**Hand-over note: pocket adjustable wrench that also taps and pulls tacks**

The customer sells small gadgets through online marketplaces and wants a "screw puller" for key rings and glove boxes. Buyers are cyclists, tenants and drivers who need a little tool at hand, not a workshop wrench. Expect 50,000 a year.

What it must do:

- Turn the hexagons of M3 to M6 fasteners (5.5 to 10 mm across flats). It must bear 1.2 N m on the 10 mm size, and proportionally less on smaller ones, pulled either way.
- Be set by the thumb of the hand that holds it. The setting must not creep under load, and nothing may come off at full opening.
- Open to at least 30 mm and show the gap in millimetres, true within 0.5 mm, so that it serves as a rough caliper.
- Tap in tacks, and pull tacks with shanks up to 2 mm whose heads already stand 2 mm proud.
- Drive 4 mm hexagon bits (ISO 1173, form C 4). A bit must not drop out when the tool points down.
- Break a car's tempered side window in an emergency. Whatever does this must not tear a pocket the rest of the time.

Limits:

- Closed, at most 65 x 23 x 9 mm over everything that sticks out.
- At most 25 g without a ring.
- It hangs on a cord or on a ring of 1 mm wire. The customer supplies neither.
- It lives among keys and coins, with sweat and rain, and should look bright.

The maker is a general small-metalware firm. Pressing, turning, milling, moulding, casting, cold forming, heat treatment and plating are all in house or at regular suppliers, along with the usual trade in standard fasteners, springs and rubber goods.

**Design reasoning**

## What a 10 mm hexagon does to a pocket tool

A 10 mm hexagon has flats 5.8 mm long. The jaws turn it by opposite corners, so 1.2 N m puts 1,200 / 5.8 = about 210 N on each jaw. The direction of pull decides which corner bears on which jaw, so each jaw must take the load at its outer corner.

The 9 mm thickness limit is the other hard fact. Whatever the thumb turns must stand proud of the body, which leaves about 6 mm for the body itself.

## Getting 30 mm of opening into a 65 mm tool

| Layout | At the brief's limits | Verdict |
|---|---|---|
| Jaw sliding across the head, moved by a worm | 30 mm of travel lies across the tool, which may be only 23 mm wide | Out |
| Jaw sliding along the handle, locked by a clamp screw | A thumb's 0.3 N m on M4 clamps with about 375 N; two faces at 0.15 friction hold 112 N of the 210 N | Creeps |
| Jaw on a threaded rod that draws back into the handle | The stroke shares its length with the grip | Chosen |

Either the rod or a nut can turn. A turning rod needs a swivel in the jaw and a knob, and a knob at the butt takes the place of the bit socket. I let the nut turn in a window of the frame. The rod only slides, so it can carry the moving jaw at one end and the glass point at the other.

The frame is 52 mm long. From the butt it has a 3 mm end wall, a slot to 44.2 mm, a 1.3 mm bridge, a 4 mm window and a 2.5 mm top wall, which belongs to the fixed jaw. A guide block 4.5 mm long rides in the slot and starts 0.3 mm clear of its end. The stroke is 44.2 - 3.3 - 4.5 = 36.4 mm. At full opening the block meets the bridge and keeps the rod captive.

## Why the rod is M4

With a 10 mm hexagon lying against the rod, its outer corner bears 10.7 mm from the rod's axis. The bending moment is 210 x 10.7 = 2,250 N mm.

- **M3:** the root is about 2.3 mm, which gives about 1,900 MPa. It fails.
- **M4:** the root is about 3.04 mm, which gives 2,250 / 2.76 + 29 = 845 MPa. Hardened 42CrMo4 yields at about 1,200 MPa.
- **M5:** a 5.1 mm bore leaves 0.45 mm of metal on each side in a 6 mm frame, too little for the top wall to carry the jaw's pull. M4 leaves 0.95 mm, whose stress is still to be worked out.

The 0.7 mm pitch gives a lead angle of 3.6 degrees, below a friction angle of 6 degrees or more, so the jaw force cannot unwind the nut. That force pulls the nut against the top wall, and the loop closes inside the jaw end.

The top wall's bore and the block between the rails take the moment. At a 10 mm opening they are 36 mm apart and carry 62 N each. The block has 0.1 mm of play on each side, so at that opening it meets a rail before the rod can jam across its two 4.1 mm bores.

## The head is the limit so far

The head is 6 mm deep and 6 mm thick, with the rod's 3.45 mm end inside it. Beside the rod, 2.55 mm of zinc remains: 2,250 / (2.55 x 6² / 6) = about 147 MPa, against a yield of 230 to 270 MPa. Draft, the rounded rim and the recesses in its faces take about 11% off the section: 147 / 0.89 = 165 MPa. A head 5 mm deep would see about 210 MPa before those losses, which would use up most or all of the margin. The sixth millimetre costs 0.6 g and steepens the claw from 22 to 27 degrees.

I set the nominal design load at 1.5 N m, which is 260 N at the hexagon's middle, 7.8 mm out. That gives about 133 MPa, before the same losses. Pulled so that the head's outer corner bears, the same torque gives about 182 MPa, or 204 MPa with them. The user should pull toward the jaws' open side, which spares the head.

The head's poll stands 0.4 mm ahead of the frame's small horn, so the poll strikes first. The nose carries a V notch, 3.8 mm wide at the mouth and 0.7 mm at the root. A 2 mm shank wedges about halfway in.

## One butt for bit, point and ring

The end wall is 3 mm thick. The hexagon socket takes 2.3 mm of it, and the bit's corners rest on a 0.7 mm floor. A 3.9 mm hole in that floor passes the 3.6 mm point.

With the jaws fully shut, the point stands out 1.3 mm, which could tear a pocket. So a 3 mm rubber spacer sits on the rod between the jaws. They shut on it with the tip 3 - 1.3 = 1.7 mm inside the butt, and the rubber must be squeezed to less than half before the tip shows. The spacer clasps the rod from the poll's side, so a hexagon still lies against the rod. To break a window, the user backs the nut off a little, pushes the spacer out toward the poll and shuts the jaws fully.

At an opening of 4 mm the point is clear of the socket. Shutting the jaws on the spacer pushes a bit 0.6 mm off its seat, and fingers draw it the rest of the way.

A piece of rubber cord in a blind hole crosses one corner of the socket. The bit's corner reaches 0.3 mm into that hole and squeezes the cord. A 1.7 mm hole in the butt's corner takes the ring.

## Reading the gap

The block moves exactly as far as the jaw, so its butt-side end is the pointer. Ticks lie 1 mm apart on one rail, every fifth one long, with zero at 3.3 mm from the butt. The rod is pressed to the floor of its seat in the block, which fixes the zero without regard to where the thread starts.

## Pieces and how they are made

At 50,000 a year, dies and heading tools pay.

| Piece | Material, finish | Process | What it asks of the shape |
|---|---|---|---|
| Frame | Zinc, chrome | Die cast; bores drilled and reamed in line; cord hole drilled | Parting at half thickness, draft of 1.5 degrees outside and 1 in the slot and window, rounded corners |
| Hammer head | Zinc, chrome | Die cast round the finished rod | The same outside draft; a plain neck on the rod for the die to shut on |
| Rod | 42CrMo4, nickel | Spigot extruded; thread, groove and knurls rolled; hardened | 3.45 mm blank; a spigot that passes the nut's thread |
| Thumb nut | Brass C360, nickel | Turned and tapped from ribbed bar | Ribs running straight through |
| Guide block | C45, nickel | Cold formed; cone turned and hardened | Chamfered corners; a seat that stays soft |
| Bit grip | NBR cord, 1.3 x 2.4 mm | Bought | A 1.1 mm hole that grips it |
| Spacer | NBR sheet, 3 mm | Punched | Straight walls; a 2.8 mm mouth that snaps over the rod |

Zinc casting forms the slot, window, ticks and socket in one shot. A brass frame of the same 1.8 cm³ would add about 3 g and use up the mass allowance.

## Assembly

1. Push the cord into its hole from the back.
2. Lay the frame in a nest, with the nut in the window and the block in the slot.
3. Slide the spacer along the rod to the cast-on head. Pass the rod through the top wall and spin the nut to draw it in.
4. Back the head on an anvil and press the block onto the spigot with a cupped punch through the butt.
5. Check the scale with a 10 mm gauge between the jaws, oil the thread and run the jaws from the spacer to full opening.

## Check against the brief

| Target | Verdict |
|---|---|
| 5.5 to 10 mm hexagons; 1.2 N m either way | To be tested: by estimate the rod sees 845 of 1,200 MPa and the head 165 of 230 MPa. The frame's top wall has no sum yet for the nut's 210 N, and must be thickened if that shows it yielding |
| Thumb-set, no creep, captive | Thumb setting and no creep met; captive as long as the block's press fit and the spacer's grip on the rod hold, both to be tested |
| Opening of 30 mm | Met: 36.4 mm |
| Scale within 0.5 mm | To be tested; about 0.3 mm expected from the zero. The block's corners are chamfered, so the user must sight its extreme end |
| Tacks | Pulling not met as drawn: a 2 mm shank wedges about 1 mm into the claw, so a tack head 5 mm across reaches about 3.5 mm in, where the nose is about 2.8 mm thick. The nose must be thinned to less than 2 mm there to pass under a head 2 mm proud. Tapping, and pulling with the thinner nose, to be tested |
| 4 mm bits, retained | The socket is 4.06 mm across flats, which leaves 0.06 mm for casting tolerance and chrome; the die must be sized for both. Retention to be tested |
| Side window | To be tested, and also how fast a user in distress gets the spacer off and the jaws shut |
| Point safe in a pocket | Not yet shown. With the spacer on the rod, the jaws shut with the tip 1.7 mm inside the butt. Without it the tool must be carried at least 2 mm open. The spacer's hold on the rod, and how far a hard twist of the nut squeezes it, are to be tested; if either fails, it needs a tighter clasp or harder rubber |
| 65 x 23 x 9 mm | Met: 61 x 20.3 x 8 mm, shut on the spacer |
| 25 g | Met as drawn: about 23 g, of which the frame is 12 g |
| 1 mm ring | Met for rings 15 mm across or larger: 1.7 mm hole through 6 mm of metal |
| Sweat and rain, bright look | All metal pieces are plated; wear and corrosion to be tested |
| 50,000 a year | The processes suit it; cycle times for casting heads round rods and for assembly are to be worked out |

Trade-offs, some still open:

- A tight M6 nut needs several times this torque and will break the tool. It needs a warning of the 1.2 N m limit, to be agreed with the customer.
- The full stroke takes 52 turns, and the nut stands only 1 mm proud of each face.
- Before the point can break a window, the spacer must come off and the jaws need 3 / 0.7 = 4.3 turns to shut. With the spacer on, they measure nothing thinner than 3 mm. The customer must be asked about both; if either is refused, a pull-off cap on the butt must replace the spacer.
- The bit sits only 2.3 mm deep, which limits it to light screws; the torque that the zinc socket bears has yet to be calculated.
- Draft leaves a 0.08 mm ridge along the middle of both gripping faces.
- Play in the slot lets the head twist by about 3 degrees.
- The knurled press fit must hold 1.8 N m if 150 N pushes the claw's tip sideways. First samples should confirm it.

design.py (build123d, millimetres) builds the pieces and their assembly, and ends with product, the parts list, where each made piece names the folder of its shop programs. Its other words: bodies: what moves as one, the first standing still; joins: how the copies of a body hold; joints: a tree, each at 0 in the pose drawn; stops: copies that meet at the end of a range; couples: gears, screws, belts and cables; order: each copy with the way it comes from, and how far; show: about six seconds of the product at work; stands: false if it is held, hung or bolted down; yearly: how many are made in a year; spec: the ratings, loads, sizes and flows of such a product; tolerances: datums, sizes and fits that matter, by piece.

FILE: design.py
"""Pocket monkey wrench with a claw hammer head. The rod runs along X, the butt is at x = 0."""
from math import radians, tan

from build123d import *


THREAD, PITCH = 4, 0.7  # ISO 261 coarse: the lead angle of 3.6 degrees locks itself
TAP_DRILL = THREAD - PITCH

# Both castings part at half thickness; their "zinc" is die-casting alloy 5
THICK = 6
DRAFT_OUT, DRAFT_IN = 1.5, 1  # little inside, so that the rails keep the guide block square
EDGE_R, RIM_R = 0.3, 0.2
GROOVE_W, GROOVE_DEPTH, GROOVE_PITCH, GROOVE_R, GROOVE_DRAFT = 1.1, 0.25, 2, 0.4, 25

# Frame
LENGTH, HALF_W, REACH, HORN_Y = 52, 5.5, 12.2, 7.7
FRAME_OUTLINE = [  # x, y, corner radius
    (0, HALF_W, 2), (0, -2.7, 2), (2.2, -HALF_W, 2),  # butt
    (43, -HALF_W, 10), (49.4, -REACH, 1.2), (LENGTH, -REACH, 1.8),  # fixed jaw
    (LENGTH, 2.8, 2.5), (50.4, 6.4, 0.5), (51.9, 6.6, 0.5), (51.9, HORN_Y, 0.6),  # horn
    (47.7, HORN_Y, 7.5), (42.6, HALF_W, 4)]
SLOT_FROM, SLOT_TO, SLOT_W = 3, 44.2, 6.2
WINDOW_X, WINDOW_L, WINDOW_W = 47.5, 4, 9.6
CORNER_R, GROOVE_MID_X = 0.4, 49.3
BORE = 4.1  # guides the rod in bridge and top wall
RING_HOLE, RING_AT = 1.7, (1.8, 3.8)
ZERO_X, TICK_PITCH, TICKS, LONG_EVERY = 3.3, 1, 42, 5  # millimetres
TICK_W, TICK_DEPTH, TICK_SHORT, TICK_LONG = 0.2, 0.1, 1.3, 2

# Bit socket in the butt
SOCKET_AF, SOCKET_R, SOCKET_DRAFT = 4.06, 0.15, 0.5  # for 4 mm hexagon bits, ISO 1173 C 4
SOCKET_DEPTH, POINT_HOLE = 2.3, 3.9  # the bit seats on the floor, through which only the point passes
GRIP_D, GRIP_L, GRIP_AT = 1.3, 2.4, (1.6, -2.55)  # rubber cord across one corner, which the bit squeezes
GRIP_HOLE, GRIP_DEPTH = 1.1, 4.3  # blind, from the back

# Hammer head, from its gripping face
HEAD_H, POLL_Y = 6, HORN_Y + 0.4  # the poll strikes ahead of the horn
HEAD_OUTLINE = [  # x, y, corner radius
    (0, POLL_Y, 2), (0, -REACH, 0.4), (1, -REACH, 0.6),  # gripping face and nose
    (HEAD_H, -2.3, 2), (HEAD_H, 5.4, 0.6), (5.1, 6.4, 1.5), (4.8, POLL_Y, 1)]  # back and poll
GROOVE_MID_Y, GROOVE_L = 3.7, 3.7
RECESS_AT, RECESS_W, RECESS_L, RECESS_R = (1.8, -3), 1.8, 6.2, 0.7
CLAW_DEPTH, CLAW_MOUTH, CLAW_ROOT = 2.3, 3.8, 0.7

# Thumb nut
NUT_D, NUT_L, NUT_CHAMFER = 8, WINDOW_L - 0.3, 0.4
RIBS, FLUTE_DEPTH = 24, 0.2
MOUTH = 4.3  # countersink

# Guide block with the breaker point
BLOCK_AF, BLOCK_L, BLOCK_R, BLOCK_CHAMFER = SLOT_W - 0.2, 4.5, 0.4, 30
BLOCK_FACE = BLOCK_AF - 0.2  # the round end face inside the chamfer
POINT_D, POINT_L, TIP_D = 3.6, 4.6, 0.3
CONE_L = (POINT_D - TIP_D) / 2  # 90 degree point
SEAT_D, SEAT_DEPTH, SEAT_MOUTH = 3, 3.3, 3.4  # the rod is pressed to its floor, which sets the rule's zero

# Rod, from the end that sits in the block
BLANK_D, ROD_CHAMFER = 3.45, 0.3  # rolls to M4-6e (ISO 965), which leaves room for the plating
SPIGOT_D = SEAT_D + 0.1  # straight knurl, small enough to pass the nut's thread
NECK_Z = LENGTH - ZERO_X - BLOCK_L + SEAT_DEPTH  # where it enters the head
THREAD_FROM, THREAD_TO = SEAT_DEPTH, NECK_Z - PITCH  # the head's die shuts on a plain neck
ROD_L = NECK_Z + 4.2  # the end that the head is cast round
ANCHOR_KNURL = 2.6  # straight knurl that keys the head against turning
ANCHOR_D, ANCHOR_W = 2.8, 0.8  # ring groove behind it that takes the jaw's pull

# Rubber spacer on the rod, which stops the jaws while the point is still inside the butt
SPACER_L, SPACER_W, SPACER_H, SPACER_R = 3, 7, 7.8, 0.5
SPACER_HOLE, SPACER_MOUTH = THREAD - 0.2, -1.3  # its edge cuts the hole there, so that it snaps over the rod

OPENING = 29 * PITCH
STROKE = SLOT_TO - ZERO_X - BLOCK_L
AXIS_Z = NUT_D / 2
FACE = Plane.XY.offset(THICK / 2)
ON_END = (Align.CENTER, Align.CENTER, Align.MIN)


def half_body(outline):
    """One side of a casting: drafted from the parting, with a rounded rim."""
    with BuildPart() as half:
        with BuildSketch() as plan:
            Polygon(*[(x, y) for x, y, _ in outline], align=None)
            for x, y, radius in outline:
                fillet(plan.vertices().sort_by_distance((x, y, 0))[0], radius)
        extrude(amount=THICK / 2)
        draft(half.faces().filter_by(Plane.XY, reverse=True), Plane.XY, DRAFT_OUT)
        fillet(half.edges().group_by(Axis.Z)[-1], EDGE_R)
    return half.part


def frame_casting():
    with BuildPart() as frame:
        add(half_body(FRAME_OUTLINE))
        with BuildSketch(FACE):
            flare = THICK * tan(radians(DRAFT_IN))
            with Locations(((SLOT_FROM + SLOT_TO) / 2, 0)):
                RectangleRounded(SLOT_TO - SLOT_FROM + flare, SLOT_W + flare, CORNER_R + flare / 2)
            with Locations((WINDOW_X, 0)):
                RectangleRounded(WINDOW_L + flare, WINDOW_W + flare, CORNER_R + flare / 2)
            with Locations(RING_AT):
                Circle((RING_HOLE + flare) / 2)
        extrude(amount=-THICK / 2, taper=DRAFT_IN, mode=Mode.SUBTRACT)
        fillet(frame.faces().sort_by(Axis.Z)[-1].inner_wires().edges(), RIM_R)
        with BuildSketch(FACE):
            with Locations((GROOVE_MID_X, -HALF_W)), GridLocations(GROOVE_PITCH, 0, 2, 1):
                RectangleRounded(GROOVE_W, REACH, GROOVE_R, align=(Align.CENTER, Align.MAX))
        extrude(amount=-GROOVE_DEPTH, taper=GROOVE_DRAFT, mode=Mode.SUBTRACT)
        mirror(about=Plane.XY)  # grooves on the back
        with BuildSketch(FACE):
            for i in range(TICKS):
                with Locations((ZERO_X + i * TICK_PITCH, -SLOT_W / 2)):
                    Rectangle(TICK_W, TICK_SHORT if i % LONG_EVERY else TICK_LONG, align=(Align.CENTER, Align.MAX))
        extrude(amount=-TICK_DEPTH, taper=GROOVE_DRAFT, mode=Mode.SUBTRACT)
    return frame.part


def bit_socket(beyond=1):
    """The drafted hexagon and the point's hole through its floor, running on past both faces of the butt."""
    with BuildPart() as socket:
        with BuildSketch(Plane.YZ.offset(-beyond)) as hexagon:
            RegularPolygon(SOCKET_AF / 2 + (SOCKET_DEPTH + beyond) * tan(radians(SOCKET_DRAFT)), 6, major_radius=False)
            fillet(hexagon.vertices(), SOCKET_R)
        extrude(amount=beyond + SOCKET_DEPTH, taper=SOCKET_DRAFT)
        with BuildSketch(Plane.YZ.offset(SOCKET_DEPTH)):
            Circle(POINT_HOLE / 2)
        extrude(amount=SLOT_FROM - SOCKET_DEPTH + beyond, taper=SOCKET_DRAFT)
    return socket.part


def make_frame():
    with BuildPart() as frame:
        add(frame_casting())
        add(bit_socket(), mode=Mode.SUBTRACT)
        with Locations(Plane.YZ.offset(LENGTH)):
            Hole(BORE / 2, LENGTH - SLOT_TO + 1)
        with Locations(Location((*GRIP_AT, -THICK / 2), (180, 0, 0))):
            Hole(GRIP_HOLE / 2, GRIP_DEPTH)
    return frame.part


def make_bit_grip():
    with BuildPart() as grip:
        Cylinder(GRIP_D / 2, GRIP_L, align=ON_END)
    return grip.part


def make_rod():
    with BuildPart() as rod:
        with BuildSketch(Plane.XZ):
            Polygon((0, 0), (SPIGOT_D / 2 - ROD_CHAMFER, 0), (SPIGOT_D / 2, ROD_CHAMFER), (SPIGOT_D / 2, THREAD_FROM),
                    (THREAD / 2, THREAD_FROM + PITCH), (THREAD / 2, THREAD_TO), (BLANK_D / 2, THREAD_TO),
                    (BLANK_D / 2, ROD_L), (0, ROD_L), align=None)
            with Locations((ANCHOR_D / 2, NECK_Z + ANCHOR_KNURL)):
                RectangleRounded(THREAD, ANCHOR_W, EDGE_R, align=Align.MIN, mode=Mode.SUBTRACT)
        revolve(axis=Axis.Z)
    return rod.part


def rod_in_head():
    return Plane.YZ.offset(-NECK_Z) * make_rod()


def head_casting():
    with BuildPart() as head:
        add(half_body(HEAD_OUTLINE))
        with BuildSketch(FACE):
            with Locations((0, GROOVE_MID_Y)), GridLocations(0, GROOVE_PITCH, 1, 3):
                RectangleRounded(2 * GROOVE_L, GROOVE_W, GROOVE_R)
            with Locations(RECESS_AT):
                RectangleRounded(RECESS_W, RECESS_L, RECESS_R)
        extrude(amount=-GROOVE_DEPTH, taper=GROOVE_DRAFT, mode=Mode.SUBTRACT)
        mirror(about=Plane.XY)  # grooves and recess on the back
    return head.part


def claw_notch(beyond=1):
    """The wedge that forks the nose, running on past its tip."""
    wide = CLAW_MOUTH + (CLAW_MOUTH - CLAW_ROOT) * beyond / CLAW_DEPTH
    with BuildPart() as notch:
        with BuildSketch(Plane.YZ) as vee:
            with Locations((-REACH, 0)):
                Polygon((-beyond, -wide / 2), (CLAW_DEPTH, -CLAW_ROOT / 2),
                        (CLAW_DEPTH, CLAW_ROOT / 2), (-beyond, wide / 2), align=None)
            fillet(vee.vertices().group_by(Axis.X)[-1], EDGE_R)
        extrude(amount=HEAD_H / 2, both=True)
    return notch.part


def make_hammer_head():
    with BuildPart() as head:
        add(head_casting())
        add([claw_notch(), rod_in_head()], mode=Mode.SUBTRACT)
    return head.part


def ribbed_outline():
    with BuildSketch() as outline:
        Circle(NUT_D / 2)
        with PolarLocations(NUT_D / 2, RIBS, 180 / RIBS):
            RegularPolygon(FLUTE_DEPTH, 4, mode=Mode.SUBTRACT)
    return outline.sketch


def make_thumb_nut():
    with BuildPart() as nut:
        Cylinder(NUT_D / 2, NUT_L / 2, align=ON_END)
        chamfer(nut.edges().sort_by(Axis.Z)[-1], NUT_CHAMFER)
        extrude(ribbed_outline(), NUT_L / 2, mode=Mode.INTERSECT)
        with Locations((0, 0, NUT_L / 2)):
            CounterSinkHole(THREAD / 2, MOUTH / 2, counter_sink_angle=90)
        mirror(about=Plane.XY)
    return nut.part


def make_guide_block():
    with BuildPart() as block:
        with BuildSketch():
            RectangleRounded(BLOCK_AF, BLOCK_AF, BLOCK_R)
        extrude(amount=BLOCK_L / 2)
        Cone(BLOCK_FACE / 2 + BLOCK_L / 2 / tan(radians(BLOCK_CHAMFER)), BLOCK_FACE / 2, BLOCK_L / 2,
             align=ON_END, mode=Mode.INTERSECT)
        mirror(about=Plane.XY)
        with BuildSketch(Plane.XY.offset(-BLOCK_L / 2)):
            Circle(POINT_D / 2)
        extrude(amount=-POINT_L)
        chamfer(block.edges().sort_by(Axis.Z)[0], CONE_L)
        with Locations((0, 0, BLOCK_L / 2)):
            CounterSinkHole(SEAT_D / 2, SEAT_MOUTH / 2, SEAT_DEPTH, counter_sink_angle=90)
    return block.part


def make_spacer():
    with BuildPart() as spacer:
        with BuildSketch():
            with Locations((0, SPACER_MOUTH)):
                RectangleRounded(SPACER_W, SPACER_H, SPACER_R, align=(Align.CENTER, Align.MIN))
            Circle(SPACER_HOLE / 2, mode=Mode.SUBTRACT)
        extrude(amount=SPACER_L)
    return spacer.part


if __name__ == "__main__":
    ALONG_X = (0, 90, 0)
    assembly = Compound(children=[
        Location((0, 0, AXIS_Z)) * make_frame(),  # Frame-1
        Location((*GRIP_AT, AXIS_Z - THICK / 2 + GRIP_DEPTH - GRIP_L)) * make_bit_grip(),  # Bit grip-1
        Location((LENGTH + OPENING, 0, AXIS_Z)) * make_hammer_head(),  # Hammer head-1
        Location((LENGTH + OPENING - NECK_Z, 0, AXIS_Z), ALONG_X) * make_rod(),  # Rod-1
        Location((WINDOW_X, 0, AXIS_Z), ALONG_X) * make_thumb_nut(),  # Thumb nut-1
        Location((ZERO_X + OPENING + BLOCK_L / 2, 0, AXIS_Z), ALONG_X) * make_guide_block(),  # Guide block-1
        Location((LENGTH + OPENING - SPACER_L, 0, AXIS_Z), ALONG_X) * make_spacer(),  # Spacer-1
    ])


def thread(male, start, end):
    return [{"male": male, "d": THREAD, "pitch": PITCH, "from": start, "to": end}]


JAW_FORCE, WORK_Y = 260, 7.8  # the middle of a 10 mm hexagon that lies against the rod
TURN = -360 / PITCH  # degrees of the nut for each mm that the jaw opens
SHUT = SPACER_L - OPENING  # where the jaw stops on the spacer
product = {
    "name": "Pocket monkey wrench with claw hammer head",
    "yearly": 50000,
    "pieces": {
        "Frame": {"folder": "frame", "material": "zinc", "finish": "chrome"},
        "Hammer head": {"folder": "hammer_head", "material": "zinc", "finish": "chrome"},
        "Rod": {"folder": "rod", "material": "alloy steel 42CrMo4", "finish": "nickel",
                "threads": thread(True, [0, 0, THREAD_FROM], [0, 0, THREAD_TO])},
        "Thumb nut": {"folder": "thumb_nut", "material": "brass C360", "finish": "nickel",
                      "threads": thread(False, [0, 0, -NUT_L / 2], [0, 0, NUT_L / 2])},
        "Guide block": {"folder": "guide_block", "material": "steel C45", "finish": "nickel"},
        "Spacer": {"folder": "spacer", "material": "rubber NBR", "finish": "black rubber"},
        "Bit grip": {"bought": f"round cord NBR 70 Shore A, {GRIP_D} x {GRIP_L}", "material": "rubber NBR",
                     "finish": "black rubber"},
    },
    "bodies": {"frame": ["Frame-1", "Bit grip-1"], "nut": ["Thumb nut-1"],
               "jaw": ["Rod-1", "Hammer head-1", "Guide block-1", "Spacer-1"]},
    "joins": [["Hammer head-1", "Rod-1", "overmould"], ["Guide block-1", "Rod-1", "press"],
              ["Bit grip-1", "Frame-1", "press"], ["Spacer-1", "Rod-1", "press"]],
    "joints": [
        {"name": "thumb", "type": "hinge", "on": "frame", "moves": "nut", "at": [WINDOW_X, 0, AXIS_Z],
         "axis": [1, 0, 0], "range": [TURN * (STROKE - OPENING), TURN * SHUT]},
        {"name": "jaw", "type": "slide", "on": "frame", "moves": "jaw", "at": [WINDOW_X, 0, AXIS_Z],
         "axis": [1, 0, 0], "range": [SHUT, STROKE - OPENING]},
    ],
    "couples": [{"follows": "jaw", "drive": "thumb", "ratio": 1 / TURN, "between": ["Rod-1", "Thumb nut-1"]}],
    "stops": [{"joint": "jaw", "at": SHUT, "between": ["Spacer-1", "Frame-1"]},
              {"joint": "jaw", "at": STROKE - OPENING, "between": ["Guide block-1", "Frame-1"]}],
    "order": [
        {"put": ["Frame-1"]},
        {"put": ["Bit grip-1"], "from": [0, 0, -1], "travel": 6},
        {"put": ["Thumb nut-1", "Guide block-1"], "from": [0, 0, 1], "travel": 10},  # a nest holds them in line
        {"group": "moving jaw", "steps": [  # the head is cast on in its die
            {"put": ["Rod-1"]}, {"put": ["Hammer head-1"], "from": [1, 0, 0], "travel": 6},
            {"put": ["Spacer-1"], "from": [-1, 0, 0], "travel": 50}]},
        # The nut is spun to draw the rod in. The nest lines up the jaws and backs the head, and a cupped punch
        # through the butt presses the block home on the spigot
        {"put": ["@moving jaw"], "from": [1, 0, 0], "travel": 30},
    ],
    "show": [{"move": {"thumb": TURN * SHUT}, "seconds": 2},
             {"move": {"thumb": TURN * (STROKE - OPENING)}, "seconds": 3},
             {"move": {"thumb": 0}, "seconds": 1.5}],
    "stands": False,
    "tolerances": {  # the knurl is 0.07 to 0.19 larger than its seat
        "Rod": {"features": [{"at": [SPIGOT_D / 2, 0, SEAT_DEPTH / 2], "size": [0, 0.06]}]},
        "Guide block": {"features": [{"at": [0, 0, (BLOCK_L - SEAT_DEPTH) / 2], "size": [-0.03, 0.03]}]},
    },
    "spec": {
        "size": [LENGTH + OPENING + HEAD_H, REACH + POLL_Y, NUT_D],
        "work": [{"drive": "thumb", "by": "finger", "out": "jaw", "travel": STROKE - SPACER_L}],
        "loads": [  # 1.5 N m on a 10 mm hexagon: about 30 N at the end of the handle
            {"on": "Hammer head-1", "newtons": JAW_FORCE, "way": [1, 0, 0], "at": [LENGTH + OPENING, -WORK_Y, AXIS_Z]},
            {"on": "Frame-1", "newtons": JAW_FORCE, "way": [-1, 0, 0], "at": [LENGTH, -WORK_Y, AXIS_Z]}],
    },
}
